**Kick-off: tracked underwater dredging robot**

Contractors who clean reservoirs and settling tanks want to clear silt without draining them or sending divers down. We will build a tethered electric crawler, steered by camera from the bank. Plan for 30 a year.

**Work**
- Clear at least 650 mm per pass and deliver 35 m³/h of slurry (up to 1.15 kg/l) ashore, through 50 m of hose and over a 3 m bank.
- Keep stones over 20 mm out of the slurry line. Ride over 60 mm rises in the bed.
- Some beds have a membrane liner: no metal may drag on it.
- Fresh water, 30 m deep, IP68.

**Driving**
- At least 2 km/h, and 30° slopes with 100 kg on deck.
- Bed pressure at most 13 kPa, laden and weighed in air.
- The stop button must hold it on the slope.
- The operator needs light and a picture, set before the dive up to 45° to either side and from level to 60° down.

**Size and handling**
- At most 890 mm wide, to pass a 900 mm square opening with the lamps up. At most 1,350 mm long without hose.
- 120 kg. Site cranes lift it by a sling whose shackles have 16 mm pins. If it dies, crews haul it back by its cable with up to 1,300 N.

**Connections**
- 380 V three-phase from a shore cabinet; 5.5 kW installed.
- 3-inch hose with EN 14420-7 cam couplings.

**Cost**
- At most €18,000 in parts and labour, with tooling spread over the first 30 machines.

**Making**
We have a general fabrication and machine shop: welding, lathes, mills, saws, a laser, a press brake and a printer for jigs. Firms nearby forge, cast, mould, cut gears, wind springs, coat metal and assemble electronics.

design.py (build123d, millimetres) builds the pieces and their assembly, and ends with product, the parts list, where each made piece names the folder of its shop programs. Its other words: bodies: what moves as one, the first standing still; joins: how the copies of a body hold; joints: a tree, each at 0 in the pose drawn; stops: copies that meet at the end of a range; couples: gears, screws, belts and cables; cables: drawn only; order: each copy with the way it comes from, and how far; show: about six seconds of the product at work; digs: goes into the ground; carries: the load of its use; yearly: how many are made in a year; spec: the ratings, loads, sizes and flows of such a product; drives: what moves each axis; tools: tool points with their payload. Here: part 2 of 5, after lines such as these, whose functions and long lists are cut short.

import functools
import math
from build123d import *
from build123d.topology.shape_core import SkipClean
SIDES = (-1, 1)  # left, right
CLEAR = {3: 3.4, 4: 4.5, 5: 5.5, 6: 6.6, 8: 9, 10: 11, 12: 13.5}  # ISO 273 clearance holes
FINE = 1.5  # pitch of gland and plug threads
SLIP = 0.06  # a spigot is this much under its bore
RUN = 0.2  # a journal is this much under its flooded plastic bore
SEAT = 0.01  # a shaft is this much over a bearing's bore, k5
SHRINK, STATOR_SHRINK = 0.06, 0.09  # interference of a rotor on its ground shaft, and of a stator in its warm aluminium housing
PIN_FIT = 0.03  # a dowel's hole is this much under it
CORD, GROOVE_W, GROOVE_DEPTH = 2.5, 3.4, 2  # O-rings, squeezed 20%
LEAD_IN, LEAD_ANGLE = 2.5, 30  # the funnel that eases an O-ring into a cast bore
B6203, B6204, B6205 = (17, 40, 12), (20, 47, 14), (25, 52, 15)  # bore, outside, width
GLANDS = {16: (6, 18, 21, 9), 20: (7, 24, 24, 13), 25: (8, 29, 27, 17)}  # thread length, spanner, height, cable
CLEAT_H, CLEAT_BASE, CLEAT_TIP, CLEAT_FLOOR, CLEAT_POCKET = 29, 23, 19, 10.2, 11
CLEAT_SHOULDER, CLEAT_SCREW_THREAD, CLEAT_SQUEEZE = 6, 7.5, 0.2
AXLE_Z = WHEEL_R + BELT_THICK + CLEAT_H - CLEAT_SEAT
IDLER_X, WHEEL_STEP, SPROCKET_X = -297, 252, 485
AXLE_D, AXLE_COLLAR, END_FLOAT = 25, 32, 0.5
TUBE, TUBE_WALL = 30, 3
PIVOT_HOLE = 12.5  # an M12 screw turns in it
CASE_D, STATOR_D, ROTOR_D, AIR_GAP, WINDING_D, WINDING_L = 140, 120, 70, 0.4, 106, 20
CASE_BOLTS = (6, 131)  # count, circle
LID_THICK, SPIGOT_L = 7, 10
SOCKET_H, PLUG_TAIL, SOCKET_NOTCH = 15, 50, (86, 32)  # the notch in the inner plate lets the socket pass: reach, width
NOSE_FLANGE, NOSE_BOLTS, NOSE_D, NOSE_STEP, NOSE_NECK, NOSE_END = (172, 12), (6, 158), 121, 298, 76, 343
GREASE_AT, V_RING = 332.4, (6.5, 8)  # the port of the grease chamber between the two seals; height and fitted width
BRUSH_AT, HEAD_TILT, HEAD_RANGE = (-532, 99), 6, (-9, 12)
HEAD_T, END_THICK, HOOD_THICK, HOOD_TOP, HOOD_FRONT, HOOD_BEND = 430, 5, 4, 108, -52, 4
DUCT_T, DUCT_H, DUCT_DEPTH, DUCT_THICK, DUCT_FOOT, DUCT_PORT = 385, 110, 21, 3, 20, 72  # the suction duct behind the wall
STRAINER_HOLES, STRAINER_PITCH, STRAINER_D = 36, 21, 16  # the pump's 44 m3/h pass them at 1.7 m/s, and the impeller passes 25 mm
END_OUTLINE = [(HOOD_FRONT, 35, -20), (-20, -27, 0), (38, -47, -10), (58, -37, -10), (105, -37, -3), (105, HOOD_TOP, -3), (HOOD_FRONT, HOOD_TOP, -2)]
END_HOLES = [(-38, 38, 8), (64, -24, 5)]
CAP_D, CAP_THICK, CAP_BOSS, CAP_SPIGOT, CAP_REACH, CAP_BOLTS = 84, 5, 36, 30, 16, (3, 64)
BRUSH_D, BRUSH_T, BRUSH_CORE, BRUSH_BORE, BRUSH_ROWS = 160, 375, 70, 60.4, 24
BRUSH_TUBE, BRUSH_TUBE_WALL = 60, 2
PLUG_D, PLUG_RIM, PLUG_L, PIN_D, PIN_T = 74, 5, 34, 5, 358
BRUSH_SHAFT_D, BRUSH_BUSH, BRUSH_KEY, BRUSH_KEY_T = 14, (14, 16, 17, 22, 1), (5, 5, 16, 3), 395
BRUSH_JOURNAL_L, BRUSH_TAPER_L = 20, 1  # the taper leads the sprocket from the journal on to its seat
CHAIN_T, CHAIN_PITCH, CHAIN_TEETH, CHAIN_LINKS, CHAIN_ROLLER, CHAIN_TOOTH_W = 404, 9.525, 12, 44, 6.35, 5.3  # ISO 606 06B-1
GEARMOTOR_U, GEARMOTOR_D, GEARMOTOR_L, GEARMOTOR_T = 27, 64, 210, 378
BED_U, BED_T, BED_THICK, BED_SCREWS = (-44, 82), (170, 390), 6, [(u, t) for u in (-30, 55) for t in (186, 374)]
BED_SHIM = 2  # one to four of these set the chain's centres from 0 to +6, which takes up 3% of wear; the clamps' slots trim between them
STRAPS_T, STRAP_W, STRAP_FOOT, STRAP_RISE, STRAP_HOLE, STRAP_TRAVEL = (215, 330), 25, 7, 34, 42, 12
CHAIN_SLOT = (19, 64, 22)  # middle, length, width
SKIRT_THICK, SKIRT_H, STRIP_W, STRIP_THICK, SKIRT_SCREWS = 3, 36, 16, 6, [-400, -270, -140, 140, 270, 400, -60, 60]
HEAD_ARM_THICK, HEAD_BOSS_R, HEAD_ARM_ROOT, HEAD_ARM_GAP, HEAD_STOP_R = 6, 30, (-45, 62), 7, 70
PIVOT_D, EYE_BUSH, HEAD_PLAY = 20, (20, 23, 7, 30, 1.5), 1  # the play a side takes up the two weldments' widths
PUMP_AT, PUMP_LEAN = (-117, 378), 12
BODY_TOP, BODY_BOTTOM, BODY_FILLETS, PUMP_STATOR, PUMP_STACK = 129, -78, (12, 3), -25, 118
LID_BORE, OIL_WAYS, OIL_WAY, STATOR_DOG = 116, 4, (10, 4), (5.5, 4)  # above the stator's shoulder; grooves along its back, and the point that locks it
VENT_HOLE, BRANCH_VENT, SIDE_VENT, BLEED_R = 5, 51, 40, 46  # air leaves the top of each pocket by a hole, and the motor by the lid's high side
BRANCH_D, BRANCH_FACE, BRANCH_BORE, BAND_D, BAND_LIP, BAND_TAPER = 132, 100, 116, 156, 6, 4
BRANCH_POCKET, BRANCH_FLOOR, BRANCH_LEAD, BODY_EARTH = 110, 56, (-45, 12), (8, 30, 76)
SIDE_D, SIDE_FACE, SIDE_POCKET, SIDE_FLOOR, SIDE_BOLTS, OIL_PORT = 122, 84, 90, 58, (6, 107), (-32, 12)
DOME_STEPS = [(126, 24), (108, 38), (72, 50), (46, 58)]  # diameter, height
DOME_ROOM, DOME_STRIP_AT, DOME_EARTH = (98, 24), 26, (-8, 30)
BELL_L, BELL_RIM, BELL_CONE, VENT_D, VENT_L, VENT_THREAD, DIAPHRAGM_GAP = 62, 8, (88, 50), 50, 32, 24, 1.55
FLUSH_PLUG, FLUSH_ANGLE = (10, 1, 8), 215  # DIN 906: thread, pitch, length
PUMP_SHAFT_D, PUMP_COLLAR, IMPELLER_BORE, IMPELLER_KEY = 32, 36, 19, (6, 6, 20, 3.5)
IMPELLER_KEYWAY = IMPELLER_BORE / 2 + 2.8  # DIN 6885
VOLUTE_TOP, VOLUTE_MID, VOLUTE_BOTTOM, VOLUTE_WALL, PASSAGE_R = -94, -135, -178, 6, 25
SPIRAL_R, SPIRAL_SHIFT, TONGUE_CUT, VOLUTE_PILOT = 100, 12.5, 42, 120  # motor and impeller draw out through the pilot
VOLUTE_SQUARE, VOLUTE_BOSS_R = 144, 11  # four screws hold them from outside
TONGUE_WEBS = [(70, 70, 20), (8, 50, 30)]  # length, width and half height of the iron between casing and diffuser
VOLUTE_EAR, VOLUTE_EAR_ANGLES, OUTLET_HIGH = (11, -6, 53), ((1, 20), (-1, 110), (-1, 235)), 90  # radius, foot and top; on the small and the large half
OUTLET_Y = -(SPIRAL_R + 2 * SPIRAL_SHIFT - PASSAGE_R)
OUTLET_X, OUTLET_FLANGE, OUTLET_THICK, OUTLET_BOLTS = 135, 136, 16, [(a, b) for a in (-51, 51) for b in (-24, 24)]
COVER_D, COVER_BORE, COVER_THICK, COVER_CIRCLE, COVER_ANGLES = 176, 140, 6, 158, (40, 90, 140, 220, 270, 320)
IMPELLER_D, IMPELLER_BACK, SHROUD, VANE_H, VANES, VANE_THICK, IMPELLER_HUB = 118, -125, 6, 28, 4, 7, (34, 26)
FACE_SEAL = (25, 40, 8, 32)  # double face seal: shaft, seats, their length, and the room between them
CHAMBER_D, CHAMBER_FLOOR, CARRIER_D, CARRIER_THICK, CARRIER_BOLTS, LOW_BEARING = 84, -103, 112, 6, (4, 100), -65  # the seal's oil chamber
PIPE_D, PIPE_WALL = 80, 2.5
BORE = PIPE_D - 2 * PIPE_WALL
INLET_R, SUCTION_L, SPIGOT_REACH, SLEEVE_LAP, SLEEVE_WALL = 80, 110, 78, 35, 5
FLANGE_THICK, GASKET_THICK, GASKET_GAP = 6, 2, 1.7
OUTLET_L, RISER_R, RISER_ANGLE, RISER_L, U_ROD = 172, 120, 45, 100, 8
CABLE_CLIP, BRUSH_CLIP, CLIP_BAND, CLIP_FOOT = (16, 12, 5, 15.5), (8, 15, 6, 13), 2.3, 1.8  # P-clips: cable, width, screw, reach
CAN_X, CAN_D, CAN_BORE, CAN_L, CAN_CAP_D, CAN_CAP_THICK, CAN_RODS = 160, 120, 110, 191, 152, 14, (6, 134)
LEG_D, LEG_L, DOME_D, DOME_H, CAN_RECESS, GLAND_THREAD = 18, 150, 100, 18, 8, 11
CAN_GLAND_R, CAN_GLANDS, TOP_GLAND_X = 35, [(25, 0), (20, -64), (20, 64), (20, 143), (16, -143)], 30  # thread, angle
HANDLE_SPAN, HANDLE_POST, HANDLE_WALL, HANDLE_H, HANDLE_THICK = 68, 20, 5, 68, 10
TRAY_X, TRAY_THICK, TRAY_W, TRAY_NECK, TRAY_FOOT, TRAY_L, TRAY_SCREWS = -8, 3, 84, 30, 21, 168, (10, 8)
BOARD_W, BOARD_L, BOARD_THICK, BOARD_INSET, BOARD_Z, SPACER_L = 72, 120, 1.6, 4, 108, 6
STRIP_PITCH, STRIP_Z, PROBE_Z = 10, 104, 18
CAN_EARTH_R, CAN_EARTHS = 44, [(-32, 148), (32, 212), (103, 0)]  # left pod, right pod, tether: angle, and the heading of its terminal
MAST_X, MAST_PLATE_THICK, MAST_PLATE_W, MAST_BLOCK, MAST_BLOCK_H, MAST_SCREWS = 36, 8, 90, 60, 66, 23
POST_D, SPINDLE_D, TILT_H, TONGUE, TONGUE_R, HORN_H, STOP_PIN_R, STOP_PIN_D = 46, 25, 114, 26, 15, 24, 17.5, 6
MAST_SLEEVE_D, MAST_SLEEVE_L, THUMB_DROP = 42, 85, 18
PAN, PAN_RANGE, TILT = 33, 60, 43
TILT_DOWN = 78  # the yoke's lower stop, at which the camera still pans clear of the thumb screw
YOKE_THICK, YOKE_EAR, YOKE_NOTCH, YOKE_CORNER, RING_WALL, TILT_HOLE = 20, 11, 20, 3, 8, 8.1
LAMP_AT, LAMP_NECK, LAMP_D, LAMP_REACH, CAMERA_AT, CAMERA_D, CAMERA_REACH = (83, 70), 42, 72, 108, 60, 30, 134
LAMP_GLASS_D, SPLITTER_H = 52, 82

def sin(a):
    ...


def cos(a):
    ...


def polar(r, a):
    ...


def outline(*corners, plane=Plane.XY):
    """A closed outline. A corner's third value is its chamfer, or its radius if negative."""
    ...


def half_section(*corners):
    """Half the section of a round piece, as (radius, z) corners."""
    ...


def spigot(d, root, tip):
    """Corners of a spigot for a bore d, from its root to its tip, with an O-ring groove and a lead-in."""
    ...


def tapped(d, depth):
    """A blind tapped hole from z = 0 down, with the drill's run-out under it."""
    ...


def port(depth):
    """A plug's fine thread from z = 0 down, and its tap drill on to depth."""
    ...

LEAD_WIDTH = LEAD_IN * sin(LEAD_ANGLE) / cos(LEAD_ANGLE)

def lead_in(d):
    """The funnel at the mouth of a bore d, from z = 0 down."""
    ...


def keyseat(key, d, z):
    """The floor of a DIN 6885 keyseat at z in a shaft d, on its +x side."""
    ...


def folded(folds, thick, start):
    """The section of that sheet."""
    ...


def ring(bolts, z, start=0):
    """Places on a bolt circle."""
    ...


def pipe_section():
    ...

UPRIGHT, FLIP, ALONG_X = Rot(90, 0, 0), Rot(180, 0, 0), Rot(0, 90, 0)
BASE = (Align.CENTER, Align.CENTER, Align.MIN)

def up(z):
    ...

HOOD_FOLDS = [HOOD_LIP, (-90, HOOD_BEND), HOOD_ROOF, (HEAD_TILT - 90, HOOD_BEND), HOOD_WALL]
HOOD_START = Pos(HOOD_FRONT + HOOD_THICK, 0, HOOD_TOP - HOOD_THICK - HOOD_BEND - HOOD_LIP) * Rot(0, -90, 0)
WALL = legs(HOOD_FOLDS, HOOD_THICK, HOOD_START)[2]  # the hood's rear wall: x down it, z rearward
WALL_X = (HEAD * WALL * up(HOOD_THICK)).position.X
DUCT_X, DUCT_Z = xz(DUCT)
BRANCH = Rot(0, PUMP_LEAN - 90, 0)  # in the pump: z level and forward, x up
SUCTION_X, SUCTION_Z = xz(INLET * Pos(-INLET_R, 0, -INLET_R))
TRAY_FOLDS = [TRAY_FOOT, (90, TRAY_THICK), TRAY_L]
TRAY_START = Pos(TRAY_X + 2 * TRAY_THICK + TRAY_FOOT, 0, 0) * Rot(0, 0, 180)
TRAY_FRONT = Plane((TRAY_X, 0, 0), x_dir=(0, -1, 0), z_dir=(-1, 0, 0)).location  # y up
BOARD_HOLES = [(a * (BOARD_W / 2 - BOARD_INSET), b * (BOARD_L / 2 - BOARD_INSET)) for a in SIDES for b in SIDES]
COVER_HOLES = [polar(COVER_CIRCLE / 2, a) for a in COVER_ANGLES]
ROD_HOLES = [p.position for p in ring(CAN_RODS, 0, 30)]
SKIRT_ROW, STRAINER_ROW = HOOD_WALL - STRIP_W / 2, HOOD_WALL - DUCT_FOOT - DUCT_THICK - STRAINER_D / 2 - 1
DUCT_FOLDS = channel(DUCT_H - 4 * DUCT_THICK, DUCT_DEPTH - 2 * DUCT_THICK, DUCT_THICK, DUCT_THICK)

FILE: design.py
def make_hood():
    with BuildPart() as hood:
        extrude(folded(HOOD_FOLDS, HOOD_THICK, HOOD_START), HEAD_T, both=True)
        with Locations(WALL * Pos(STRAINER_ROW, 0, 0)):  # the bristles knock off stones that lodge in these holes
            with GridLocations(0, STRAINER_PITCH, 1, STRAINER_HOLES):
                Cylinder(STRAINER_D / 2, 10, mode=Mode.SUBTRACT)
        with Locations(*[WALL * Pos(SKIRT_ROW, y, 0) for y in SKIRT_SCREWS]):
            Cylinder(CLEAR[5] / 2, 10, mode=Mode.SUBTRACT)
        with BuildSketch(Plane.XY.offset(HOOD_TOP)):
            with Locations((CHAIN_SLOT[0], -CHAIN_T)):
                RectangleRounded(*CHAIN_SLOT[1:], 4)
            with Locations(*[(u, -t) for u, t in BED_SCREWS]):
                Circle(CLEAR[6] / 2)
        extrude(amount=-HOOD_THICK, mode=Mode.SUBTRACT)
    return hood.part


def make_suction_duct():  # it gathers the silt from the brush's whole width
    with BuildPart() as duct:
        extrude(folded(*DUCT_FOLDS), DUCT_T, both=True)
        with Locations((DUCT_Z - SUCTION_Z, 0, 0)):
            Hole(DUCT_PORT / 2)
    return duct.part


def make_duct_end():
    half, corner = DUCT_H / 2, -2 * DUCT_THICK
    with BuildPart() as end:
        extrude(outline((-half, -DUCT_DEPTH), (half, -DUCT_DEPTH), (half, 0, corner), (-half, 0, corner)), DUCT_THICK)
    return end.part


def make_end_plate():
    with BuildPart() as plate:
        with BuildSketch():
            add(outline(*END_OUTLINE))
            Circle(CAP_D / 2 - 1)
            Circle(CAP_SPIGOT / 2 + 0.1, mode=Mode.SUBTRACT)
            with PolarLocations(CAP_BOLTS[1] / 2, CAP_BOLTS[0], 90):
                Circle(5 / 2, mode=Mode.SUBTRACT)  # M5
            for u, w, d in END_HOLES:
                with Locations((u, w)):
                    Circle(d / 2, mode=Mode.SUBTRACT)
        extrude(amount=END_THICK)
    return plate.part


def make_bearing_cap():
    inner, bore = -END_THICK - CAP_REACH, BRUSH_BUSH[1] / 2
    with BuildPart() as cap:
        revolve(half_section((0, 1 - END_THICK), (bore, 1 - END_THICK), (bore, inner, 0.5), (CAP_SPIGOT / 2 - 0.1, inner, 1), (CAP_SPIGOT / 2 - 0.1, 0), (CAP_D / 2, 0),
                             (CAP_D / 2, CAP_THICK), (0, CAP_THICK)), Axis.Z)
        with BuildSketch(Plane.XY.offset(CAP_THICK)):
            RectangleRounded(CAP_BOSS, CAP_BOSS, 2, rotation=45)
        extrude(amount=CAP_THICK)
        with Locations(*ring(CAP_BOLTS, CAP_THICK, 90)):
            Hole(CLEAR[5] / 2)
    return cap.part


def make_head_arm():  # the head floats on it, and rides the bed on its brush
    wall, back, (down, lift) = WALL_X - IDLER_X, DUCT_X - IDLER_X, HEAD_RANGE
    over, tail = DUCT_Z + DUCT_H / 2 - AXLE_Z, HEAD_STOP_R + 20
    with BuildPart() as arm:
        with BuildSketch():
            add(outline((back, HEAD_ARM_ROOT[0]), (0, -HEAD_BOSS_R, -40), (tail, -HEAD_BOSS_R, -16), (tail, HEAD_BOSS_R + 4, -16), (0, HEAD_BOSS_R - 2, -40), (wall, HEAD_ARM_ROOT[1]),
                        (wall, over, 4), (back, over)))
            Circle(EYE_BUSH[1] / 2, mode=Mode.SUBTRACT)
            SlotArc(Edge.make_three_point_arc(*(polar(HEAD_STOP_R, a) for a in (down, (down + lift) / 2, lift))), PIVOT_D + 0.3, mode=Mode.SUBTRACT)  # its ends stop the head
        extrude(amount=HEAD_ARM_THICK)
    return arm.part


PIVOT_L, PIVOT_RIM = HEAD_ARM_GAP + HEAD_ARM_THICK + EYE_BUSH[4] + HEAD_PLAY, 4


def make_pivot_bush():  # its screw clamps it to the chassis and leaves the arm free; a second one is the stop in the arm's slot
    r, top = (PIVOT_D - RUN) / 2, PIVOT_L + PIVOT_RIM
    with BuildPart() as bush:
        revolve(half_section((PIVOT_HOLE / 2, 0), (r, 0, 0.5), (r, PIVOT_L), (16, PIVOT_L), (16, top, 0.5), (PIVOT_HOLE / 2, top)), Axis.Z)
    return bush.part


def make_head_spigot():
    with BuildPart() as pipe:
        extrude(pipe_section(), SPIGOT_REACH)
    return pipe.part


def make_skirt():
    with BuildPart() as skirt:
        with BuildSketch():
            with Locations(((SKIRT_H - STRIP_W) / 2, 0)):
                RectangleRounded(SKIRT_H, 2 * HEAD_T - 4, 2)
            with Locations(*[(0, y) for y in SKIRT_SCREWS]):
                Circle(CLEAR[5] / 2, mode=Mode.SUBTRACT)
        extrude(amount=SKIRT_THICK)
    return skirt.part


def make_skirt_strip():
    with BuildPart() as strip:
        with BuildSketch():
            RectangleRounded(STRIP_W, 2 * HEAD_T - 10, 2)
            with Locations(*[(0, y) for y in SKIRT_SCREWS]):
                Circle(5 / 2, mode=Mode.SUBTRACT)  # M5
        extrude(amount=STRIP_THICK)
    return strip.part


BED_HOLES, FOOT_HOLES = [(u, -t) for u, t in BED_SCREWS], [(GEARMOTOR_U + side * STRAP_HOLE, -t) for t in STRAPS_T for side in SIDES]


def bed_plate(thick, foot_hole):
    with BuildPart() as bed:
        with BuildSketch():
            with Locations((sum(BED_U) / 2, -sum(BED_T) / 2)):
                RectangleRounded(BED_U[1] - BED_U[0], BED_T[1] - BED_T[0], 4)
            with Locations(*BED_HOLES):
                Circle(CLEAR[6] / 2, mode=Mode.SUBTRACT)
            with Locations(*FOOT_HOLES):
                Circle(foot_hole / 2, mode=Mode.SUBTRACT)
        extrude(amount=thick)
    return bed.part


def make_motor_bed():
    return bed_plate(BED_THICK, 6)  # M6


def make_bed_shim():
    return bed_plate(BED_SHIM, CLEAR[8])


def make_brush_tube():  # the brush's backbone
    with BuildPart() as tube:
        with BuildSketch():
            Circle(BRUSH_TUBE / 2)
            Circle(BRUSH_TUBE / 2 - BRUSH_TUBE_WALL, mode=Mode.SUBTRACT)
        extrude(amount=BRUSH_T, both=True)
        with Locations(*[up(side * PIN_T) * UPRIGHT for side in SIDES]):
            Hole(PIN_D / 2)
    return tube.part


PLUG_PILOT = BRUSH_TUBE - 2 * BRUSH_TUBE_WALL - 0.3


def make_brush_plug():
    r, tip, face = PLUG_PILOT / 2, BRUSH_T - PLUG_L, BRUSH_T + PLUG_RIM
    with BuildPart() as plug:
        revolve(half_section((BRUSH_SHAFT_D / 2, tip, 0.5), (r, tip, 1), (r, BRUSH_T), (PLUG_D / 2, BRUSH_T), (PLUG_D / 2, face, 1), (BRUSH_SHAFT_D / 2, face, 0.5)), Axis.Z)
        with Locations(up(PIN_T) * UPRIGHT):
            Hole(PIN_D / 2)
    return plug.part


def make_brush_shaft():
    r, start, end = (BRUSH_SHAFT_D - SLIP) / 2, BRUSH_T - PLUG_L, HEAD_T - END_FLOAT
    journal, step = (BRUSH_BUSH[0] - RUN) / 2, end - BRUSH_JOURNAL_L
    with BuildPart() as shaft:
        revolve(half_section((0, start), (r, start, 0.5), (r, step - BRUSH_TAPER_L), (journal, step), (journal, end, 0.5), (0, end)), Axis.Z)
        extrude(keyseat(BRUSH_KEY, BRUSH_SHAFT_D, BRUSH_KEY_T), BRUSH_KEY[1], mode=Mode.SUBTRACT)
        with Locations(up(PIN_T) * UPRIGHT):  # for an ISO 8752 spring pin
            Hole(PIN_D / 2)
    return shaft.part


BRUSH_SPACER_WALL, THRUST_T = 3.75, HEAD_T - CAP_REACH - BRUSH_BUSH[4] - END_FLOAT
BRUSH_SPACER_L, THRUST_SPACER_L = THRUST_T - BRUSH_T - PLUG_RIM, THRUST_T - CHAIN_T - CHAIN_TOOTH_W / 2


def spacer_tube(length):
    with BuildPart() as spacer:
        with BuildSketch():
            Circle(BRUSH_BUSH[3] / 2)
            Circle(BRUSH_BUSH[3] / 2 - BRUSH_SPACER_WALL, mode=Mode.SUBTRACT)
        extrude(amount=length)
    return spacer.part


def make_brush_spacer():  # at the end without a sprocket it locates the brush and traps the bush
    return spacer_tube(BRUSH_SPACER_L)


def make_thrust_spacer():  # beside the sprocket it leads the brush's side thrust into the bush's flange, and traps the bush
    return spacer_tube(THRUST_SPACER_L)


# ================================================================ pump
def pump_body_blank(stock=0.0):
    """The cross as cast, solid, with stock on its four faces."""
    lip = BRANCH_FACE - BAND_LIP
    with BuildPart() as blank:
        with Locations(up(BODY_BOTTOM - stock)):
            Cylinder(CASE_D / 2, BODY_TOP - BODY_BOTTOM + 2 * stock, align=BASE)
        revolve(BRANCH * half_section((0, 0), (BRANCH_D / 2, 0), (BRANCH_D / 2, lip - BAND_TAPER), (BAND_D / 2, lip), (BAND_D / 2, BRANCH_FACE + stock), (0, BRANCH_FACE + stock)),
                Axis((0, 0, 0), Plane(BRANCH).z_dir))
        fillet([edge for edge in blank.edges() if edge.geom_type not in (GeomType.CIRCLE, GeomType.LINE)], BODY_FILLETS[0])
        revolve(UPRIGHT * half_section((0, 0), (SIDE_D / 2 + 0.025 * SIDE_FACE, 0), (SIDE_D / 2 - 0.025 * stock, SIDE_FACE + stock), (0, SIDE_FACE + stock)), Axis.Y)
        fillet([edge for edge in blank.faces().filter_by(GeomType.CONE).sort_by(Axis.Y)[0].edges() if edge.geom_type not in (GeomType.CIRCLE, GeomType.LINE)], BODY_FILLETS[1])
    return blank.part


def pump_body_pocket(place, d, floor, reach):
    """The hollow of a branch; it wraps round the motor tube."""
    with BuildPart() as pocket:
        revolve(place * half_section((0, floor), (d / 2 - 1.2, floor, -6), (d / 2 - 1.2 + 0.04 * (reach - floor), reach), (0, reach)), Axis((0, 0, 0), Plane(place).z_dir))
        Cylinder(CASE_D / 2, 400, mode=Mode.SUBTRACT)
    return pocket.part


BRANCH_SEAT = BRANCH_FACE - SPIGOT_L - 2


def earth_boss(stock=0.0):
    x, y, top = BODY_EARTH
    with BuildPart() as boss:
        with Locations(BRANCH * Pos(x, y, BRANCH_FLOOR)):
            Cone(8, 7, top - BRANCH_FLOOR + stock, align=BASE)
    return boss.part


STATOR_TOP = PUMP_STATOR + PUMP_STACK
MOTOR_BORE = [(STATOR_D / 2 + LEAD_WIDTH, BODY_BOTTOM), (STATOR_D / 2, BODY_BOTTOM + LEAD_IN), (STATOR_D / 2, STATOR_TOP), (LID_BORE / 2, STATOR_TOP), (LID_BORE / 2, BODY_TOP)]


def make_pump_body():
    with BuildPart() as body:
        add(pump_body_blank())
        add(pump_body_pocket(BRANCH, BRANCH_POCKET, BRANCH_FLOOR, BRANCH_FACE + 5), mode=Mode.SUBTRACT)
        add(earth_boss())
        with Locations(BRANCH * Pos(BODY_EARTH)):
            add(tapped(4, 8), mode=Mode.SUBTRACT)
        add(pump_body_pocket(UPRIGHT, SIDE_POCKET, SIDE_FLOOR, SIDE_FACE + 5), mode=Mode.SUBTRACT)
        revolve(half_section((0, BODY_BOTTOM), *MOTOR_BORE, (0, BODY_TOP)), Axis.Z, mode=Mode.SUBTRACT)
        with Locations(BRANCH * up(BRANCH_SEAT)):
            Cylinder(BRANCH_BORE / 2, 20, align=BASE, mode=Mode.SUBTRACT)
        for d, mouth in ((LID_BORE, up(BODY_TOP)), (BRANCH_BORE, BRANCH * up(BRANCH_FACE))):
            with Locations(mouth):
                add(lead_in(d), mode=Mode.SUBTRACT)
        for x, d in (BRANCH_LEAD, (BRANCH_VENT, VENT_HOLE)):  # ways for the winding's leads, and for air
            with Locations(BRANCH * Pos(x, 0, 40)):
                Cylinder(d / 2, BRANCH_SEAT - 40, align=BASE, mode=Mode.SUBTRACT)
        for y, d in (OIL_PORT, (SIDE_VENT, VENT_HOLE), (0, 8)):  # ways for oil and air, and M8 for the stator's screw
            with Locations(UPRIGHT * Pos(0, y, 50)):
                Cylinder(d / 2, 25, align=BASE, mode=Mode.SUBTRACT)
        with Locations(*ring(CASE_BOLTS, BODY_TOP, 30), *[p * FLIP for p in ring(CASE_BOLTS, BODY_BOTTOM, 30)], *[UPRIGHT * p for p in ring(SIDE_BOLTS, SIDE_FACE)]):
            add(tapped(5, 13), mode=Mode.SUBTRACT)
    return body.part


TOP_BEARING = BODY_TOP - B6203[2]
PILOT_END = VOLUTE_MID + PASSAGE_R
PUMP_LID_THICK, FILLER_H = 10, 4
BLEED_PORT = Pos(BLEED_R, 0, PUMP_LID_THICK)


def make_pump_lid():
    seat, boss = B6203[1] / 2 - SEAT, PUMP_LID_THICK + FILLER_H  # N7: the top bearing's ring can slide once the lid is warm
    with BuildPart() as lid:
        revolve(half_section((6, boss), (25, boss, 1), (25, PUMP_LID_THICK), (CASE_D / 2, PUMP_LID_THICK, 0.5), (CASE_D / 2, 0), *spigot(LID_BORE, 0, -SPIGOT_L), (seat + 8, -SPIGOT_L),
                             (seat + 8, -B6203[2] - 1), (seat, -B6203[2] - 1, 0.5), (seat, 0.3), (seat - 4, 0.3), (seat - 4, 1.5), (6, 1.5)), Axis.Z)  # M12 x 1.5 oil filler
        with Locations(*ring(CASE_BOLTS, PUMP_LID_THICK, 30)):
            Hole(CLEAR[5] / 2)
        with Locations(BLEED_PORT):
            add(port(PUMP_LID_THICK + SPIGOT_L), mode=Mode.SUBTRACT)
    return lid.part


SEAL_PLATE_SINK, SEAL_PLATE_TOP = (9.5, 6), BODY_BOTTOM + SPIGOT_L
SEAL_SEATS = (PILOT_END - FACE_SEAL[2], PILOT_END + FACE_SEAL[3])
VOLUTE_BOLTS = [(a * VOLUTE_SQUARE / 2, b * VOLUTE_SQUARE / 2) for a in SIDES for b in SIDES]
CHAMBER_PORT = Pos(VOLUTE_SQUARE / 2, 0, (BODY_BOTTOM + VOLUTE_TOP) / 2) * ALONG_X


def seal_flange():
    with BuildSketch() as flange:
        Rectangle(VOLUTE_SQUARE, VOLUTE_SQUARE)
        with Locations(*VOLUTE_BOLTS):
            Circle(VOLUTE_BOSS_R)
        fillet([v for v in flange.vertices() if min(abs(v.X), abs(v.Y)) < VOLUTE_SQUARE / 2 - 1], 12)
    return flange.sketch


def seal_plate_section(rim):
    """The oil chamber's cup, with the lower seat in its floor and its flange out to the radius rim."""
    seat, nose, r = FACE_SEAL[1] / 2, SEAL_SEATS[0] - 3, CHAMBER_D / 2
    return half_section((r, SEAL_PLATE_TOP, 1), *spigot(STATOR_D, BODY_BOTTOM, SEAL_PLATE_TOP)[::-1], (rim, BODY_BOTTOM), (rim, VOLUTE_TOP), *spigot(VOLUTE_PILOT, VOLUTE_TOP, PILOT_END),
                        (seat + 16, PILOT_END), (seat + 10, nose), (15, nose), (15, SEAL_SEATS[0]), (seat, SEAL_SEATS[0]), (seat, PILOT_END, 1), (seat + 6, PILOT_END),
                        (seat + 6, CHAMBER_FLOOR), (r, CHAMBER_FLOOR))


def make_seal_plate():
    with BuildPart() as plate:
        revolve(seal_plate_section(VOLUTE_SQUARE), Axis.Z)
        extrude(seal_flange(), -IMPELLER_BACK, dir=(0, 0, -1), mode=Mode.INTERSECT)
        with Locations(*[p * FLIP for p in ring(CASE_BOLTS, VOLUTE_TOP, 30)]):
            CounterBoreHole(CLEAR[5] / 2, SEAL_PLATE_SINK[0] / 2, SEAL_PLATE_SINK[1])
        with Locations(*VOLUTE_BOLTS):
            Hole(CLEAR[6] / 2)
        with Locations(*ring(CARRIER_BOLTS, SEAL_PLATE_TOP, 45)):
            add(tapped(5, 12), mode=Mode.SUBTRACT)
        with Locations(CHAMBER_PORT):  # takes 90 cm3 of oil, which turns milky when the lower seal leaks
            add(port((VOLUTE_SQUARE - CHAMBER_D) / 2 + 1), mode=Mode.SUBTRACT)
    return plate.part


def make_bearing_carrier():  # the oil chamber's lid, with the upper seat under the bearing
    bore, seat, top, back, floor = B6205[1] / 2, FACE_SEAL[1] / 2, LOW_BEARING + B6205[2], SEAL_PLATE_TOP + CARRIER_THICK, SEAL_SEATS[1] + FACE_SEAL[2]
    with BuildPart() as carrier:
        revolve(half_section((bore, top, 0.5), (bore + 7, top, 1), (bore + 7, back), (CARRIER_D / 2, back, 0.5), (CARRIER_D / 2, SEAL_PLATE_TOP), *spigot(CHAMBER_D, SEAL_PLATE_TOP, SEAL_SEATS[1]),
                             (seat, SEAL_SEATS[1], 1), (seat, floor), (15, floor), (15, LOW_BEARING - 1), (bore - 4, LOW_BEARING - 1), (bore - 4, LOW_BEARING), (bore, LOW_BEARING)), Axis.Z)
        with Locations(*ring(CARRIER_BOLTS, back, 45)):
            Hole(CLEAR[5] / 2)
    return carrier.part


IMPELLER_NOSE = IMPELLER_BACK - IMPELLER_HUB[1]
IMPELLER_KEY_AT = IMPELLER_BACK - 12.5


def make_pump_shaft():  # of magnetic stainless steel, which carries the two-pole rotor's flux
    top, low, core, end = (B6203[0] + SEAT) / 2, (B6205[0] + SEAT) / 2, (PUMP_SHAFT_D + SHRINK) / 2, (IMPELLER_BORE - 0.02) / 2
    neck, shoulder, collar = STATOR_TOP + 4, LOW_BEARING + B6205[2], PUMP_COLLAR / 2
    with BuildPart() as shaft:
        revolve(half_section((0, BODY_TOP), (top, BODY_TOP, 0.5), (top, TOP_BEARING), (11, TOP_BEARING), (11, neck), (core, neck, 0.8), (core, PUMP_STATOR), (collar, PUMP_STATOR),
                             (collar, shoulder, 2), (low, shoulder), (low, IMPELLER_BACK, 1), (end, IMPELLER_BACK), (end, IMPELLER_NOSE + 1, 0.5), (0, IMPELLER_NOSE + 1)), Axis.Z)
        extrude(keyseat(IMPELLER_KEY, IMPELLER_BORE, IMPELLER_KEY_AT), IMPELLER_KEY[1], mode=Mode.SUBTRACT)
        with Locations(up(IMPELLER_NOSE + 1) * FLIP):
            add(tapped(6, 16), mode=Mode.SUBTRACT)
    return shaft.part


def impeller_blank(stock=0.0):
    """Shroud, hub and backswept vanes as cast, on z = 0 with the vanes up."""
    rim = IMPELLER_D / 2
    with BuildPart() as blank:
        revolve(half_section((0, -stock), (rim + stock * 1.1, -stock), (rim + stock * 0.9, SHROUD), (IMPELLER_HUB[0] / 2 + 1, SHROUD, -3), (IMPELLER_HUB[0] / 2, IMPELLER_HUB[1] + stock),
                             (0, IMPELLER_HUB[1] + stock)), Axis.Z)
        with BuildSketch(Plane.XY.offset(SHROUD)) as vane:
            SlotArc(Edge.make_three_point_arc(polar(33, 0), polar(42, 28), polar(rim - 7, 52)), VANE_THICK + 1)
        one = extrude(amount=VANE_H + stock, taper=1.5, mode=Mode.PRIVATE)
        with PolarLocations(0, VANES):
            add(one)
        fillet([edge for edge in blank.edges().filter_by_position(Axis.Z, SHROUD - 0.01, SHROUD + 0.01) if not edge.is_closed], 2)
    return blank.part


def make_impeller():  # a wear part of cast steel, machined soft and then hardened to 48 HRC
    with BuildPart() as impeller:
        add(impeller_blank())
        Hole(IMPELLER_BORE / 2)
        Box(IMPELLER_KEYWAY, IMPELLER_KEY[0], 2 * IMPELLER_HUB[1], align=(Align.MIN, Align.CENTER, Align.CENTER), mode=Mode.SUBTRACT)
    return impeller.part


def spiral(wall, reach):
    """The volute's passage, grown by wall: two half rings and the diffuser, about z = 0."""
    r = PASSAGE_R + wall
    with BuildPart() as passage:
        for side in SIDES:
            edge, centre = SPIRAL_R - side * SPIRAL_SHIFT + wall, Pos(0, side * SPIRAL_SHIFT, 0)
            revolve(centre * Rot(0, 0, -90 * side) * half_section((0, -r), (edge, -r, -r), (edge, r, -r), (0, r)), Axis(centre.position, (0, 0, 1)), 180)
        mouth, cone = BORE / 2 + wall, OUTLET_X - OUTLET_THICK
        revolve(Pos(0, OUTLET_Y, 0) * outline((0, 0), (0, r), (cone, mouth), (reach, mouth), (reach, 0)), Axis((0, OUTLET_Y, 0), (1, 0, 0)))
        with Locations((0, OUTLET_Y + PASSAGE_R)):  # cuts the tongue back to a blunt nose
            Box(TONGUE_CUT, 2 * PASSAGE_R, PASSAGE_R, align=(Align.MIN, Align.CENTER, Align.CENTER))
    return passage.part


VOLUTE_EARS = [polar(SPIRAL_R - side * SPIRAL_SHIFT + 2 * VOLUTE_WALL, angle) + (0, side * SPIRAL_SHIFT) for side, angle in VOLUTE_EAR_ANGLES]  # it stands on these in the mill


def volute_blank(stock=0.0):
    """The volute as cast, solid, with stock on its three faces."""
    top, bottom, back = VOLUTE_TOP - VOLUTE_MID, VOLUTE_BOTTOM - VOLUTE_MID, OUTLET_X - OUTLET_THICK
    with BuildPart() as blank:
        add(spiral(VOLUTE_WALL, OUTLET_X))
        revolve(half_section((0, top + stock), (CASE_D / 2 + 2 - 0.05 * stock, top + stock), (CASE_D / 2 + 2 + 0.05 * top, 0), (0, 0)), Axis.Z)
        revolve(half_section((0, bottom - stock), (COVER_D / 2 - 0.04 * stock, bottom - stock), (COVER_D / 2 - 0.04 * bottom, 0), (0, 0)), Axis.Z)
        revolve(Pos(0, OUTLET_Y, 0) * outline((back - 4, 0), (back, OUTLET_FLANGE / 2), (OUTLET_X + 2 * stock, OUTLET_FLANGE / 2), (OUTLET_X + 2 * stock, 0)), Axis((0, OUTLET_Y, 0), (1, 0, 0)))
        with Locations(*[Pos(OUTLET_X, OUTLET_Y, side * OUTLET_HIGH) for side in SIDES]):  # flats on the outlet flange
            Box(3 * OUTLET_THICK, OUTLET_FLANGE, OUTLET_HIGH, mode=Mode.SUBTRACT)
        for length, width, high in TONGUE_WEBS:
            with BuildSketch():
                with Locations((-2, OUTLET_Y)):
                    Rectangle(length + 2, width, align=(Align.MIN, Align.MIN))
            extrude(amount=high, both=True, taper=2)
        for places, r, high in ((VOLUTE_EARS, VOLUTE_EAR[0], VOLUTE_EAR[2]), (VOLUTE_BOLTS, VOLUTE_BOSS_R, top + stock)):
            with BuildSketch() as posts:
                with Locations(*places):
                    Circle(r)
            for end in (VOLUTE_EAR[1], high):
                extrude(posts.sketch, abs(end), dir=(0, 0, end), taper=1.5)
    return blank.part


def make_volute():  # a wear part
    top, bottom = VOLUTE_TOP - VOLUTE_MID, VOLUTE_BOTTOM - VOLUTE_MID
    with BuildPart() as volute:
        add(volute_blank())
        add(spiral(0, OUTLET_X + 1), mode=Mode.SUBTRACT)
        for d, mouth, deep in ((VOLUTE_PILOT, up(top), top), (COVER_BORE, up(bottom) * FLIP, -bottom)):
            with Locations(mouth):
                Hole(d / 2, deep)
                add(lead_in(d), mode=Mode.SUBTRACT)
        with Locations(*[(x, y, top) for x, y in VOLUTE_BOLTS]):
            add(tapped(6, 10.5), mode=Mode.SUBTRACT)
        with Locations(*VOLUTE_EARS):
            Hole(CLEAR[6] / 2)
        with Locations(*[Pos(p) * up(bottom) * FLIP for p in COVER_HOLES]):
            add(tapped(6, 11), mode=Mode.SUBTRACT)
        with Locations(*[Pos(OUTLET_X, OUTLET_Y + a, b) * ALONG_X for a, b in OUTLET_BOLTS]):
            Hole(8 / 2, OUTLET_THICK + 4)
    return volute.part


def make_suction_cover():
    face = VOLUTE_MID - PASSAGE_R - VOLUTE_BOTTOM
    with BuildPart() as cover:
        revolve(half_section((BORE / 2, -COVER_THICK), (COVER_D / 2, -COVER_THICK, 0.5), (COVER_D / 2, 0), *spigot(COVER_BORE, 0, face), (BORE / 2, face, -6)), Axis.Z)
        with Locations(*COVER_HOLES):
            Hole(CLEAR[6] / 2)
    return cover.part


DOME_STRIP_SCREWS = [(DOME_STRIP_AT, side * STRIP_PITCH) for side in SIDES]


def make_terminal_dome():
    steps, low = [], BAND_LIP + BAND_TAPER
    for d, high in DOME_STEPS:
        steps += [(d / 2, low), (d / 2, high, -4)]
        low = high
    with BuildPart() as dome:
        revolve(half_section((DOME_ROOM[0] / 2, -SPIGOT_L), *spigot(BRANCH_BORE, 0, -SPIGOT_L)[::-1], (BAND_D / 2, 0), (BAND_D / 2, BAND_LIP), (BRANCH_D / 2, BAND_LIP + BAND_TAPER), *steps,
                             (12.5, low), (12.5, low - 12), (11.75, low - 12), (11.75, DOME_ROOM[1]), (DOME_ROOM[0] / 2, DOME_ROOM[1])), Axis.Z)  # M25 x 1.5 gland
        with Locations(*[Pos(x, y, DOME_ROOM[1]) * FLIP for x, y in DOME_STRIP_SCREWS]):
            add(tapped(3, 8), mode=Mode.SUBTRACT)
        with Locations(Pos(*DOME_EARTH, DOME_ROOM[1]) * FLIP):
            add(tapped(4, 8), mode=Mode.SUBTRACT)
    return dome.part


BELL_SLOPE = math.degrees(math.atan2(BELL_L - BELL_RIM - 22, (BELL_CONE[0] - BELL_CONE[1]) / 2))
FLUSH_PORT = Rot(0, 0, FLUSH_ANGLE) * Pos(sum(BELL_CONE) / 4, 0, (BELL_RIM + BELL_L + 6) / 2) * Rot(0, BELL_SLOPE, 0)


def make_compensator_bell():
    wide, narrow = (d / 2 for d in BELL_CONE)
    with BuildPart() as bell:
        revolve(half_section((wide - 5, 0, -2), (SIDE_D / 2, 0), (SIDE_D / 2, BELL_RIM, 1), (wide, BELL_RIM), (wide, BELL_RIM + 14, -8), (narrow, BELL_L - 8, -6), (narrow, BELL_L),
                             (VENT_THREAD / 2, BELL_L), (VENT_THREAD / 2, BELL_L - 14), (narrow - 5, BELL_L - 14), (wide - 5, BELL_RIM + 12)), Axis.Z)
        with Locations(*ring(SIDE_BOLTS, BELL_RIM)):
            Hole(CLEAR[5] / 2)
        with Locations(FLUSH_PORT):  # silt is flushed out here
            Hole(FLUSH_PLUG[0] / 2, FLUSH_PLUG[2] + 2)
    return bell.part


def make_vent_cap():
    r = VENT_THREAD / 2
    with BuildPart() as cap:
        revolve(half_section((3, -13), (r, -13, 1.2), (r, -3), (r - 1.3, -3), (r - 1.3, 0), (VENT_D / 2, 0, 1), (VENT_D / 2, VENT_L, -5), (3, VENT_L)), Axis.Z)  # M24 x 1.5
    return cap.part


# ================================================================ slurry line
def make_suction_pipe():
    with BuildPart() as pipe:
        extrude(pipe_section(), -SUCTION_L)
        extrude(pipe_section(), 20)
        split(bisect_by=Plane((0, 0, 0), z_dir=(-cos(PUMP_LEAN), 0, -sin(PUMP_LEAN))))
    return pipe.part


def make_outlet_pipe():
    with BuildPart() as pipe:
        extrude(pipe_section(), OUTLET_L)
        extrude(pipe_section(), -20)
        split(bisect_by=Plane((0, 0, 0), z_dir=(cos(PUMP_LEAN), 0, sin(PUMP_LEAN))))
    return pipe.part


def make_riser():
    with BuildPart() as pipe:
        extrude(pipe_section(), RISER_L)
    return pipe.part


def flange_sketch():
    with BuildSketch() as flange:
        Circle(OUTLET_FLANGE / 2)
        Circle(BORE / 2, mode=Mode.SUBTRACT)
        with Locations(*[(b, a) for a, b in OUTLET_BOLTS]):
            Circle(CLEAR[8] / 2, mode=Mode.SUBTRACT)
    return flange.sketch


def make_pipe_flange():
    with BuildPart() as flange:
        extrude(flange_sketch(), FLANGE_THICK)
    return flange.part


def make_pipe_gasket():
    with BuildPart() as gasket:
        extrude(flange_sketch(), GASKET_THICK)
    return gasket.part


U_BOLT_R, U_BOLT_LEG, U_BOLT_THREAD = (PIPE_D + U_ROD) / 2, PIPE_D / 2 + TUBE + 13, 22


def make_u_bolt():
    with BuildPart() as bolt:
        with BuildLine(Plane.YZ) as path:
            Line((-U_BOLT_R, -U_BOLT_LEG), (-U_BOLT_R, 0))
            ThreePointArc((-U_BOLT_R, 0), (0, U_BOLT_R), (U_BOLT_R, 0))
            Line((U_BOLT_R, 0), (U_BOLT_R, -U_BOLT_LEG))
        with BuildSketch(Plane((0, -U_BOLT_R, -U_BOLT_LEG))):
            Circle(U_ROD / 2)
        sweep(path=path.line)
    return bolt.part


# ================================================================ junction can
def make_can_tube():
    with BuildPart() as tube:
        revolve(half_section((CAN_BORE / 2, 0, 1), (CAN_D / 2, 0), (CAN_D / 2, CAN_L), (CAN_BORE / 2, CAN_L, 1)), Axis.Z)
    return tube.part


def gland_hole(d):
    """A gland's M d x 1.5 thread from z = 0 down, and its tap drill on through."""
    with BuildPart() as hole:
        revolve(half_section((0, 0), (d / 2, 0), (d / 2, -GLAND_THREAD), ((d - FINE) / 2, -GLAND_THREAD), ((d - FINE) / 2, -50), (0, -50)), Axis.Z)
    return hole.part


CAN_GLAND_AT = [Pos(polar(CAN_GLAND_R, a)) * up(-CAN_CAP_THICK) * FLIP for d, a in CAN_GLANDS]
TRAY_HOLES = [(TRAY_SCREWS[0], side * TRAY_SCREWS[1]) for side in SIDES]
CAN_EARTH_AT = [Pos(polar(CAN_EARTH_R, angle)) * up(SPIGOT_L) * Rot(0, 0, heading) for angle, heading in CAN_EARTHS]
HANDLE_HOLES = [(0, side * HANDLE_SPAN / 2) for side in SIDES]

def make_can_base():
    with BuildPart() as base:
        revolve(half_section((0, -CAN_CAP_THICK), (CAN_CAP_D / 2, -CAN_CAP_THICK, 1), (CAN_CAP_D / 2, 0, 1), *spigot(CAN_BORE, 0, SPIGOT_L), (0, SPIGOT_L)), Axis.Z)
        with Locations(*ROD_HOLES):
            Hole(CLEAR[8] / 2)
        for (d, a), place in zip(CAN_GLANDS, CAN_GLAND_AT):
            with Locations(place):
                add(gland_hole(d), mode=Mode.SUBTRACT)
        with Locations(*[(x, y, SPIGOT_L) for x, y in TRAY_HOLES]):
            add(tapped(5, 11), mode=Mode.SUBTRACT)
        with Locations(*CAN_EARTH_AT):
            add(tapped(4, 8), mode=Mode.SUBTRACT)
    return base.part


def make_can_lid():
    top = CAN_CAP_THICK + DOME_H
    with BuildPart() as lid:
        revolve(half_section((0, top), (DOME_D / 2 - 3, top, -3), (DOME_D / 2 + 2, CAN_CAP_THICK), (CAN_CAP_D / 2, CAN_CAP_THICK, 1), (CAN_CAP_D / 2, 0, 1), *spigot(CAN_BORE, 0, -SPIGOT_L),
                             (CAN_BORE / 2 - 10, -SPIGOT_L), (CAN_BORE / 2 - 10, CAN_RECESS), (0, CAN_RECESS)), Axis.Z)
        with Locations(*ROD_HOLES):
            Hole(CLEAR[8] / 2)
        with Locations((TOP_GLAND_X, 0, top)):
            add(gland_hole(16), mode=Mode.SUBTRACT)
        with Locations(*[(x, y, top) for x, y in HANDLE_HOLES]):
            add(tapped(8, 15), mode=Mode.SUBTRACT)
    return lid.part


def make_can_leg():
    with BuildPart() as leg:
        revolve(half_section((0, 0), (LEG_D / 2, 0, 0.5), (LEG_D / 2, LEG_L, 0.5), (0, LEG_L)), Axis.Z)
        with Locations(up(LEG_L), FLIP):
            add(tapped(8, 24), mode=Mode.SUBTRACT)
    return leg.part


def make_handle_post():
    with BuildPart() as post:
        with BuildSketch():
            Circle(HANDLE_POST / 2)
            Circle(HANDLE_POST / 2 - HANDLE_WALL, mode=Mode.SUBTRACT)
        extrude(amount=HANDLE_H)
    return post.part


def make_handle_bar():
    with BuildPart() as bar:
        with BuildSketch():
            SlotCenterToCenter(HANDLE_SPAN, HANDLE_POST + 6, rotation=90)
            with Locations(*HANDLE_HOLES):
                Circle(CLEAR[8] / 2, mode=Mode.SUBTRACT)
        extrude(amount=HANDLE_THICK)
    return bar.part


STRIP_SCREWS = [STRIP_Z + side * 4 * STRIP_PITCH for side in SIDES]
TRAY_TAPS = [(x, BOARD_Z + y) for x, y in BOARD_HOLES] + [(0, z) for z in STRIP_SCREWS + [PROBE_Z]]


def make_tray():
    top = 2 * TRAY_THICK + TRAY_L
    with BuildPart() as tray:
        extrude(folded(TRAY_FOLDS, TRAY_THICK, TRAY_START), TRAY_NECK / 2, both=True)
        extrude(TRAY_FRONT * outline((-TRAY_NECK / 2, 26), (TRAY_NECK / 2, 26), (TRAY_W / 2, 40, -3), (TRAY_W / 2, top, -3), (-TRAY_W / 2, top, -3), (-TRAY_W / 2, 40, -3)), -TRAY_THICK)
        with Locations(*[(x, y, TRAY_THICK) for x, y in TRAY_HOLES]):
            Hole(CLEAR[5] / 2)
        with Locations(*[TRAY_FRONT * Pos(x, y) for x, y in TRAY_TAPS]):
            Hole(3 / 2, TRAY_THICK)  # M3
    return tray.part


def make_control_board():
    with BuildPart() as board:
        with BuildSketch():
            Rectangle(BOARD_W, BOARD_L)
            with Locations(*BOARD_HOLES):
                Circle(3.2 / 2, mode=Mode.SUBTRACT)
        extrude(amount=BOARD_THICK)
    return board.part


# ================================================================ mast
MAST_HOLES = [(a * MAST_SCREWS, b * MAST_SCREWS) for a in SIDES for b in SIDES]


def make_mast_plate():
    can, half, front = CAN_X - MAST_X, MAST_PLATE_W / 2, -MAST_BLOCK / 2 - 4
    with BuildPart() as plate:
        with BuildSketch():
            add(outline((front, front, -9), (can - 70, -half, -20), (can - 44, -half, -4), (can - 44, half, -4), (can - 70, half, -20), (front, -front, -9)))
            with Locations((can, 0)):
                Circle(DOME_D / 2 + 4, mode=Mode.SUBTRACT)
                with Locations(*[p for p in ROD_HOLES if p.X < -1]):
                    Circle(CLEAR[8] / 2, mode=Mode.SUBTRACT)
            Circle(SPINDLE_D / 2 + 2.5, mode=Mode.SUBTRACT)
            SlotArc(Edge.make_three_point_arc(*(polar(STOP_PIN_R, a) for a in (-PAN_RANGE, 0, PAN_RANGE))), STOP_PIN_D + 0.6, mode=Mode.SUBTRACT)  # its ends stop the pan
            with Locations(*MAST_HOLES):
                Circle(CLEAR[6] / 2, mode=Mode.SUBTRACT)
        extrude(amount=MAST_PLATE_THICK)
    return plate.part


def make_mast_block():
    with BuildPart() as block:
        Box(MAST_BLOCK, MAST_BLOCK, MAST_BLOCK_H, align=(Align.CENTER, Align.CENTER, Align.MAX))
        Hole(SPINDLE_D / 2)
        with Locations(*MAST_HOLES):
            add(tapped(6, 14), mode=Mode.SUBTRACT)
        with Locations(Pos(-MAST_BLOCK / 2, 0, -THUMB_DROP) * Rot(0, -90, 0)):
            Hole(8 / 2, MAST_BLOCK / 2 - 10)  # M8
    return block.part


SPINDLE_L = MAST_PLATE_THICK + MAST_BLOCK_H + 0.3
TONGUE_FOOT, STOP_PIN_DEPTH = TILT_H - TONGUE_R, 12


def tongue_relief():
    """What is cut from the tongue, seen along the tilt axis: it leaves a ledge in front and a horn behind, which stop the yoke."""
    half, far = YOKE_THICK / 2, POST_D
    ledge = [(x, -(half + x * cos(TILT_DOWN)) / sin(TILT_DOWN)) for x in (-far, half)]
    with BuildSketch() as relief:
        add(outline(*ledge, (half, far), (-far, far)))
        Circle(TONGUE_R, mode=Mode.SUBTRACT)
        fillet([v for v in relief.vertices() if math.hypot(v.X, v.Y) < far / 2 and v.X * v.Y > 0], 4.5)
    return relief.faces().sort_by(SortBy.AREA)[-1]


def mast_post_blank():
    r, spindle, top = POST_D / 2, (SPINDLE_D - 0.1) / 2, TILT_H + HORN_H
    return half_section((0, -SPINDLE_L), (spindle, -SPINDLE_L, 1), (spindle, 0), (r, 0), (r, top), (0, top))


def make_mast_post():
    r = POST_D / 2
    with BuildPart() as post:
        revolve(mast_post_blank(), Axis.Z)
        with Locations(*[(0, side * (TONGUE / 2 + 10), TONGUE_FOOT) for side in SIDES]):
            Box(2 * POST_D, 20, POST_D, align=BASE, mode=Mode.SUBTRACT)
        extrude(up(TILT_H) * UPRIGHT * tongue_relief(), TONGUE, both=True, mode=Mode.SUBTRACT)
        with Locations(up(TILT_H) * UPRIGHT):
            Hole(TILT_HOLE / 2)
        with Locations(up(-SPINDLE_L) * FLIP):
            add(tapped(10, 22), mode=Mode.SUBTRACT)
        with Locations((STOP_PIN_R, 0, 0)):
            Cylinder((STOP_PIN_D - PIN_FIT) / 2, 2 * STOP_PIN_DEPTH, mode=Mode.SUBTRACT)
        with Locations(Pos(r, 0, SPLITTER_H) * ALONG_X):
            add(tapped(5, 12), mode=Mode.SUBTRACT)
    return post.part


def make_mast_sleeve():
    with BuildPart() as sleeve:
        revolve(half_section((CLEAR[10] / 2, 0), (MAST_SLEEVE_D / 2, 0, 1), (MAST_SLEEVE_D / 2, -MAST_SLEEVE_L, 3), (10, -MAST_SLEEVE_L), (10, -30), (CLEAR[10] / 2, -30)), Axis.Z)
    return sleeve.part


YOKE_SEATS = [(-LAMP_AT[0], LAMP_AT[1], LAMP_NECK), (LAMP_AT[0], LAMP_AT[1], LAMP_NECK), (0, CAMERA_AT, CAMERA_D)]
YOKE_INSIDE = TONGUE / 2 + 0.05


def yoke_sketch():
    (x, y), lamp, eye = LAMP_AT, LAMP_NECK / 2 + RING_WALL, CAMERA_D / 2 + RING_WALL
    ear, low, web = YOKE_INSIDE + YOKE_EAR, -YOKE_THICK / 2, (y - lamp - 4, CAMERA_AT - 6)
    half = [(YOKE_INSIDE, YOKE_NOTCH, -YOKE_CORNER), (YOKE_INSIDE, low), (ear, low), (ear, web[0], -10), (x + lamp, web[0], -lamp), (x + lamp, y + lamp, -lamp), (x - lamp, y + lamp, -lamp),
            (x - lamp, web[1], -6), (eye, web[1], -6), (eye, CAMERA_AT + eye, -eye)]
    return outline(*half, *[(-c[0], *c[1:]) for c in half[::-1]])


def make_lamp_yoke():
    with BuildPart() as yoke:
        extrude(yoke_sketch(), YOKE_THICK / 2, both=True)
        for x, y, d in YOKE_SEATS:
            with Locations((x, y)):
                Hole(d / 2)
                with Locations(Rot(-90, 0, 0)):
                    Cylinder(5 / 2, d, align=BASE, mode=Mode.SUBTRACT)  # M5 set screw
        with Locations(ALONG_X):
            Hole(TILT_HOLE / 2)
    return yoke.part


# ================================================================ standard parts
SPANNER = {3: 5.5, 5: 8, 6: 10, 8: 13, 10: 16, 12: 18}
CAP_HEADS = {3: (5.5, 2.5), 4: (7, 3), 5: (8.5, 4), 6: (10, 5), 8: (13, 6), 10: (16, 8), 12: (18, 10)}  # head, key
BUTTON_HEADS = {5: (9.5, 2.75, 3), 6: (10.5, 3.3, 4), 8: (14, 4.4, 5), 10: (17.5, 5.5, 6)}  # head, height, key
HEX_HEADS, NUTS = {8: 5.3, 10: 6.4, 12: 7.5}, {5: 4.7, 6: 5.2, 8: 6.8, 10: 8.4, 12: 10.8}
WASHERS = {5: (5.3, 10, 1), 6: (6.4, 12, 1.6), 8: (8.4, 16, 1.6), 10: (10.5, 20, 2), 12: (13, 24, 2.5)}


def hexagon(across, z=0):
    with BuildSketch(Plane.XY.offset(z)) as sketch:
        RegularPolygon(across / 2, 6, major_radius=False)
    return sketch.sketch


def shank(d, length):
    return [(0, -length), (d / 2, -length, min(0.6, 0.12 * d)), (d / 2, 0)]


@functools.cache
def cap_screw(d, length):
    head, key = CAP_HEADS[d]
    with BuildPart() as screw:
        revolve(half_section(*shank(d, length), (head / 2, 0), (head / 2, d, 0.08 * d), (0, d)), Axis.Z)
        extrude(hexagon(key, d), -0.55 * d, mode=Mode.SUBTRACT)
    return screw.part


@functools.cache
def button_screw(d, length):
    head, high, key = BUTTON_HEADS[d]
    with BuildPart() as screw:
        revolve(half_section(*shank(d, length), (head / 2, 0), (head / 2, 0.15 * high), (0.38 * head, 0.75 * high, -0.3 * head), (0.21 * head, high), (0, high)), Axis.Z)
        extrude(hexagon(key, high), -0.7 * high, mode=Mode.SUBTRACT)
    return screw.part


def make_cleat_screw():
    """A shoulder screw 6 x 10, M5. Its shoulder stops on the belt's insert, so that the head squeezes the cleat by a set amount."""
    d, shoulder, (head, high) = 5, CLEAT_FLOOR - CLEAT_SQUEEZE, (10, 4.5)
    with BuildPart() as screw:
        revolve(half_section(*shank(d, shoulder + CLEAT_SCREW_THREAD)[:2], (d / 2, -shoulder), (CLEAT_SHOULDER / 2, -shoulder), (CLEAT_SHOULDER / 2, 0), (head / 2, 0), (head / 2, high, 0.4), (0, high)), Axis.Z)
        extrude(hexagon(3, high), -2.5, mode=Mode.SUBTRACT)
    return screw.part


@functools.cache
def hex_bolt(d, length):
    with BuildPart() as bolt:
        revolve(half_section(*shank(d, length), (0, 0)), Axis.Z)
        extrude(hexagon(SPANNER[d]), HEX_HEADS[d])
    return bolt.part


def set_screw(d, length):
    with BuildPart() as screw:
        revolve(half_section(*shank(d, length), (0, 0)), Axis.Z)
        extrude(hexagon(d / 2), -0.6 * d, mode=Mode.SUBTRACT)
    return screw.part


def rod(d, length):
    with BuildPart() as bar:
        revolve(half_section(*shank(d, length), (0, 0)), Axis.Z)
    return bar.part


def dowel(d, length):
    with BuildPart() as pin:
        revolve(half_section((0, 0), (d / 2, 0, 0.4), (d / 2, length, 0.4), (0, length)), Axis.Z)
    return pin.part


@functools.cache
def nut(d, collar=0.0):
    with BuildPart() as part:
        extrude(hexagon(SPANNER[d]), NUTS[d])
        if collar:  # nylon insert
            with Locations(up(NUTS[d])):
                Cylinder(0.45 * SPANNER[d], collar, align=BASE)
        Hole(d / 2)
    return part.part


def lock_nut(d):
    return nut(d, 0.3 * d)


def dome_nut():
    with BuildPart() as part:
        extrude(hexagon(SPANNER[8]), 6.4)
        revolve(half_section((0, 6), (6.15, 6), (6.15, 16, -6), (0, 16)), Axis.Z)
        Cylinder(4, 9.6, align=BASE, mode=Mode.SUBTRACT)
    return part.part


@functools.cache
def sleeve(bore, outside, length):
    with BuildPart() as part:
        Cylinder(outside / 2, length, align=BASE)
        Hole(bore / 2)
    return part.part


def washer(d):
    return sleeve(*WASHERS[d])


def inner_ring(size):
    return sleeve(size[0], size[0] + 0.32 * (size[1] - size[0]), size[2])


def outer_ring(size):
    return sleeve(size[0] + 0.32 * (size[1] - size[0]) + 0.6, size[1], size[2])


def o_ring(bore):
    with BuildPart() as seal:
        Torus(bore / 2 - GROOVE_DEPTH + CORD / 2, CORD / 2)
    return seal.part


def parallel_key(key):
    with BuildPart() as part:
        with BuildSketch():
            SlotOverall(key[2], key[0])
        extrude(amount=key[1])
    return part.part


def circlip(bore, outside, thick, gap):
    with BuildPart() as clip:
        add(sleeve(bore, outside, thick))
        Box(gap, outside, 3 * thick, align=(Align.CENTER, Align.MAX, Align.CENTER), mode=Mode.SUBTRACT)
    return clip.part


def lip_seal(size):
    r, h, w = size[0] / 2, (size[1] - size[0]) / 2, size[2]
    case = [(0.93, 0), (1, 0.1), (1, 0.9), (0.93, 1), (0.76, 1), (0.72, 0.95), (0.72, 0.28)]
    lip = [(0.3, 0.28), (0.25, 0.42), (0.3, 0.56), (0.41, 0.66), (0.3, 0.76), (0.36, 0.88), (0.23, 0.95), (0, 0.72), (0.205, 0.28), (0, 0.1), (0, 0.04), (0.22, 0)]
    with BuildPart() as seal:
        revolve(half_section(*[(r + a * h, b * w) for a, b in case], *[(r + a * w, b * w) for a, b in lip]), Axis.Z)
    return seal.part


def gland(d):
    thread, spanner, high, cable = GLANDS[d]
    with BuildPart() as part:
        revolve(half_section(*shank(d, thread), (0.42 * spanner, 0), (0.42 * spanner, 0.3 * high), (0.48 * spanner, 0.3 * high), (0.48 * spanner, high, -3), (0, high)), Axis.Z)
        extrude(hexagon(spanner), 0.24 * high)
        extrude(hexagon(spanner, 0.3 * high), 0.34 * high)
        Hole(cable / 2)
    return part.part


ELBOW_GLAND = (22, 40)  # height of its side leg, and that leg's length


def make_elbow_gland():
    thread, spanner, high, cable = GLANDS[25]
    rise, reach = ELBOW_GLAND
    with BuildPart() as part:
        revolve(half_section(*shank(25, thread), (13, 0), (13, rise + 13, -12), (0, rise + 13)), Axis.Z)
        extrude(hexagon(spanner), 6)
        with Locations(up(rise) * UPRIGHT):
            Cylinder(12, reach, align=BASE)
        extrude(up(rise) * UPRIGHT * hexagon(26, reach - 16), 11)
        with Locations(up(rise) * UPRIGHT):
            Cylinder(cable / 2, reach, align=BASE, mode=Mode.SUBTRACT)
        with Locations(up(rise + 8.8)):
            Cylinder(cable / 2 + 0.5, 60, align=(Align.CENTER, Align.CENTER, Align.MAX), mode=Mode.SUBTRACT)
    return part.part


def screw_plug(d, length, collar, key):
    with BuildPart() as plug:
        revolve(half_section(*shank(d, length), (collar / 2, 0), (collar / 2, 3, 0.5), (0, 3)), Axis.Z)
        extrude(hexagon(key, 3), -key - 1, mode=Mode.SUBTRACT)
    return plug.part


STATOR_SCREW_L = 12


def make_stator_screw():
    r, end = STATOR_DOG[0] / 2, -STATOR_SCREW_L - STATOR_DOG[1]
    with BuildPart() as screw:
        revolve(half_section((0, end), (r, end, 0.4), (r, -STATOR_SCREW_L), *shank(8, STATOR_SCREW_L)[1:], (0, 0)), Axis.Z)
        extrude(hexagon(4), -5, mode=Mode.SUBTRACT)
    return screw.part


def p_clip(size):
    """Its screw stands on the origin, and the cable runs along y."""
    d, width, screw, reach = size
    with BuildPart() as clip:
        with BuildSketch(Plane.XZ):
            with Locations((-reach, 0)):
                Rectangle(reach + width / 2, CLIP_FOOT, align=(Align.MIN, Align.MIN))
            with Locations((-reach, d / 2 + CLIP_BAND + 0.1)):
                Circle(d / 2 + CLIP_BAND)
                Circle(d / 2, mode=Mode.SUBTRACT)
        extrude(amount=width / 2, both=True)
        Hole(WASHERS[screw][0] / 2)
    return clip.part


def make_thumb_screw():
    with BuildPart() as screw:
        revolve(half_section(*shank(8, 30), (6, 0), (6, 22), (9, 24), (9, 38, -4), (0, 38)), Axis.Z)
    return screw.part


def flanged_bush(size):
    bore, outside, length, flange, thick = size
    with BuildPart() as bush:
        revolve(half_section((bore / 2, -thick), (flange / 2, -thick), (flange / 2, 0), (outside / 2 + 0.04, 0), (outside / 2 + 0.04, length - thick, 0.4), (bore / 2, length - thick)), Axis.Z)
    return bush.part


def make_v_ring():
    r, (high, wide) = NOSE_D / 2 - 0.3, V_RING
    with BuildPart() as seal:
        revolve(half_section((r, 0), (r + 4.5, 0), (r + 4.5, 3.5), (r + 2.5, 4.2), (r + high + 0.5, wide - 0.8), (r + high, wide + 0.2), (r, 4.8)), Axis.Z)
    return seal.part


SOCKET_D, SOCKET_NECK = 20, 7


def make_pod_socket():
    with BuildPart() as socket:
        revolve(half_section(*shank(SOCKET_D, SOCKET_NECK), (SOCKET_D / 2, SOCKET_H, 0.6), (0, SOCKET_H)), Axis.Z)
        extrude(hexagon(GLANDS[SOCKET_D][1]), SOCKET_NECK - 1)
    return socket.part


def make_pod_plug():
    r = SOCKET_D / 2
    with BuildPart() as plug:
        revolve(half_section((0, SOCKET_H), (r, SOCKET_H), (r, SOCKET_NECK), (r + 3, SOCKET_NECK, 1), (r + 3, 2 * SOCKET_H, 2), (r - 1, 2 * SOCKET_H), (r - 3, PLUG_TAIL), (0, PLUG_TAIL)), Axis.Z)
    return plug.part


# ================================================================ bought units
def keyed_bore(d, key, low, high):
    with BuildPart() as bore:
        with Locations(up(low)):
            Cylinder(d / 2, high - low, align=BASE)
            Box(d / 2 + key[1] - key[3] + 0.3, key[0], high - low, align=(Align.MIN, Align.CENTER, Align.MIN))
    return bore.part


def stator(stack):
    bore, head = ROTOR_D / 2 + AIR_GAP, WINDING_D / 2
    with BuildPart() as part:
        revolve(half_section((bore, 0), (bore + 3, 0), (bore + 3, -WINDING_L, -6), (head, -WINDING_L, -6), (head, 0), ((STATOR_D + STATOR_SHRINK) / 2, 0, 0.5), ((STATOR_D + STATOR_SHRINK) / 2, stack, 0.5),
                             (head, stack), (head, stack + WINDING_L, -6), (bore + 3, stack + WINDING_L, -6), (bore + 3, stack), (bore, stack)), Axis.Z)
    return part.part


OIL_WAY_R = STATOR_D / 2 - OIL_WAY[1]
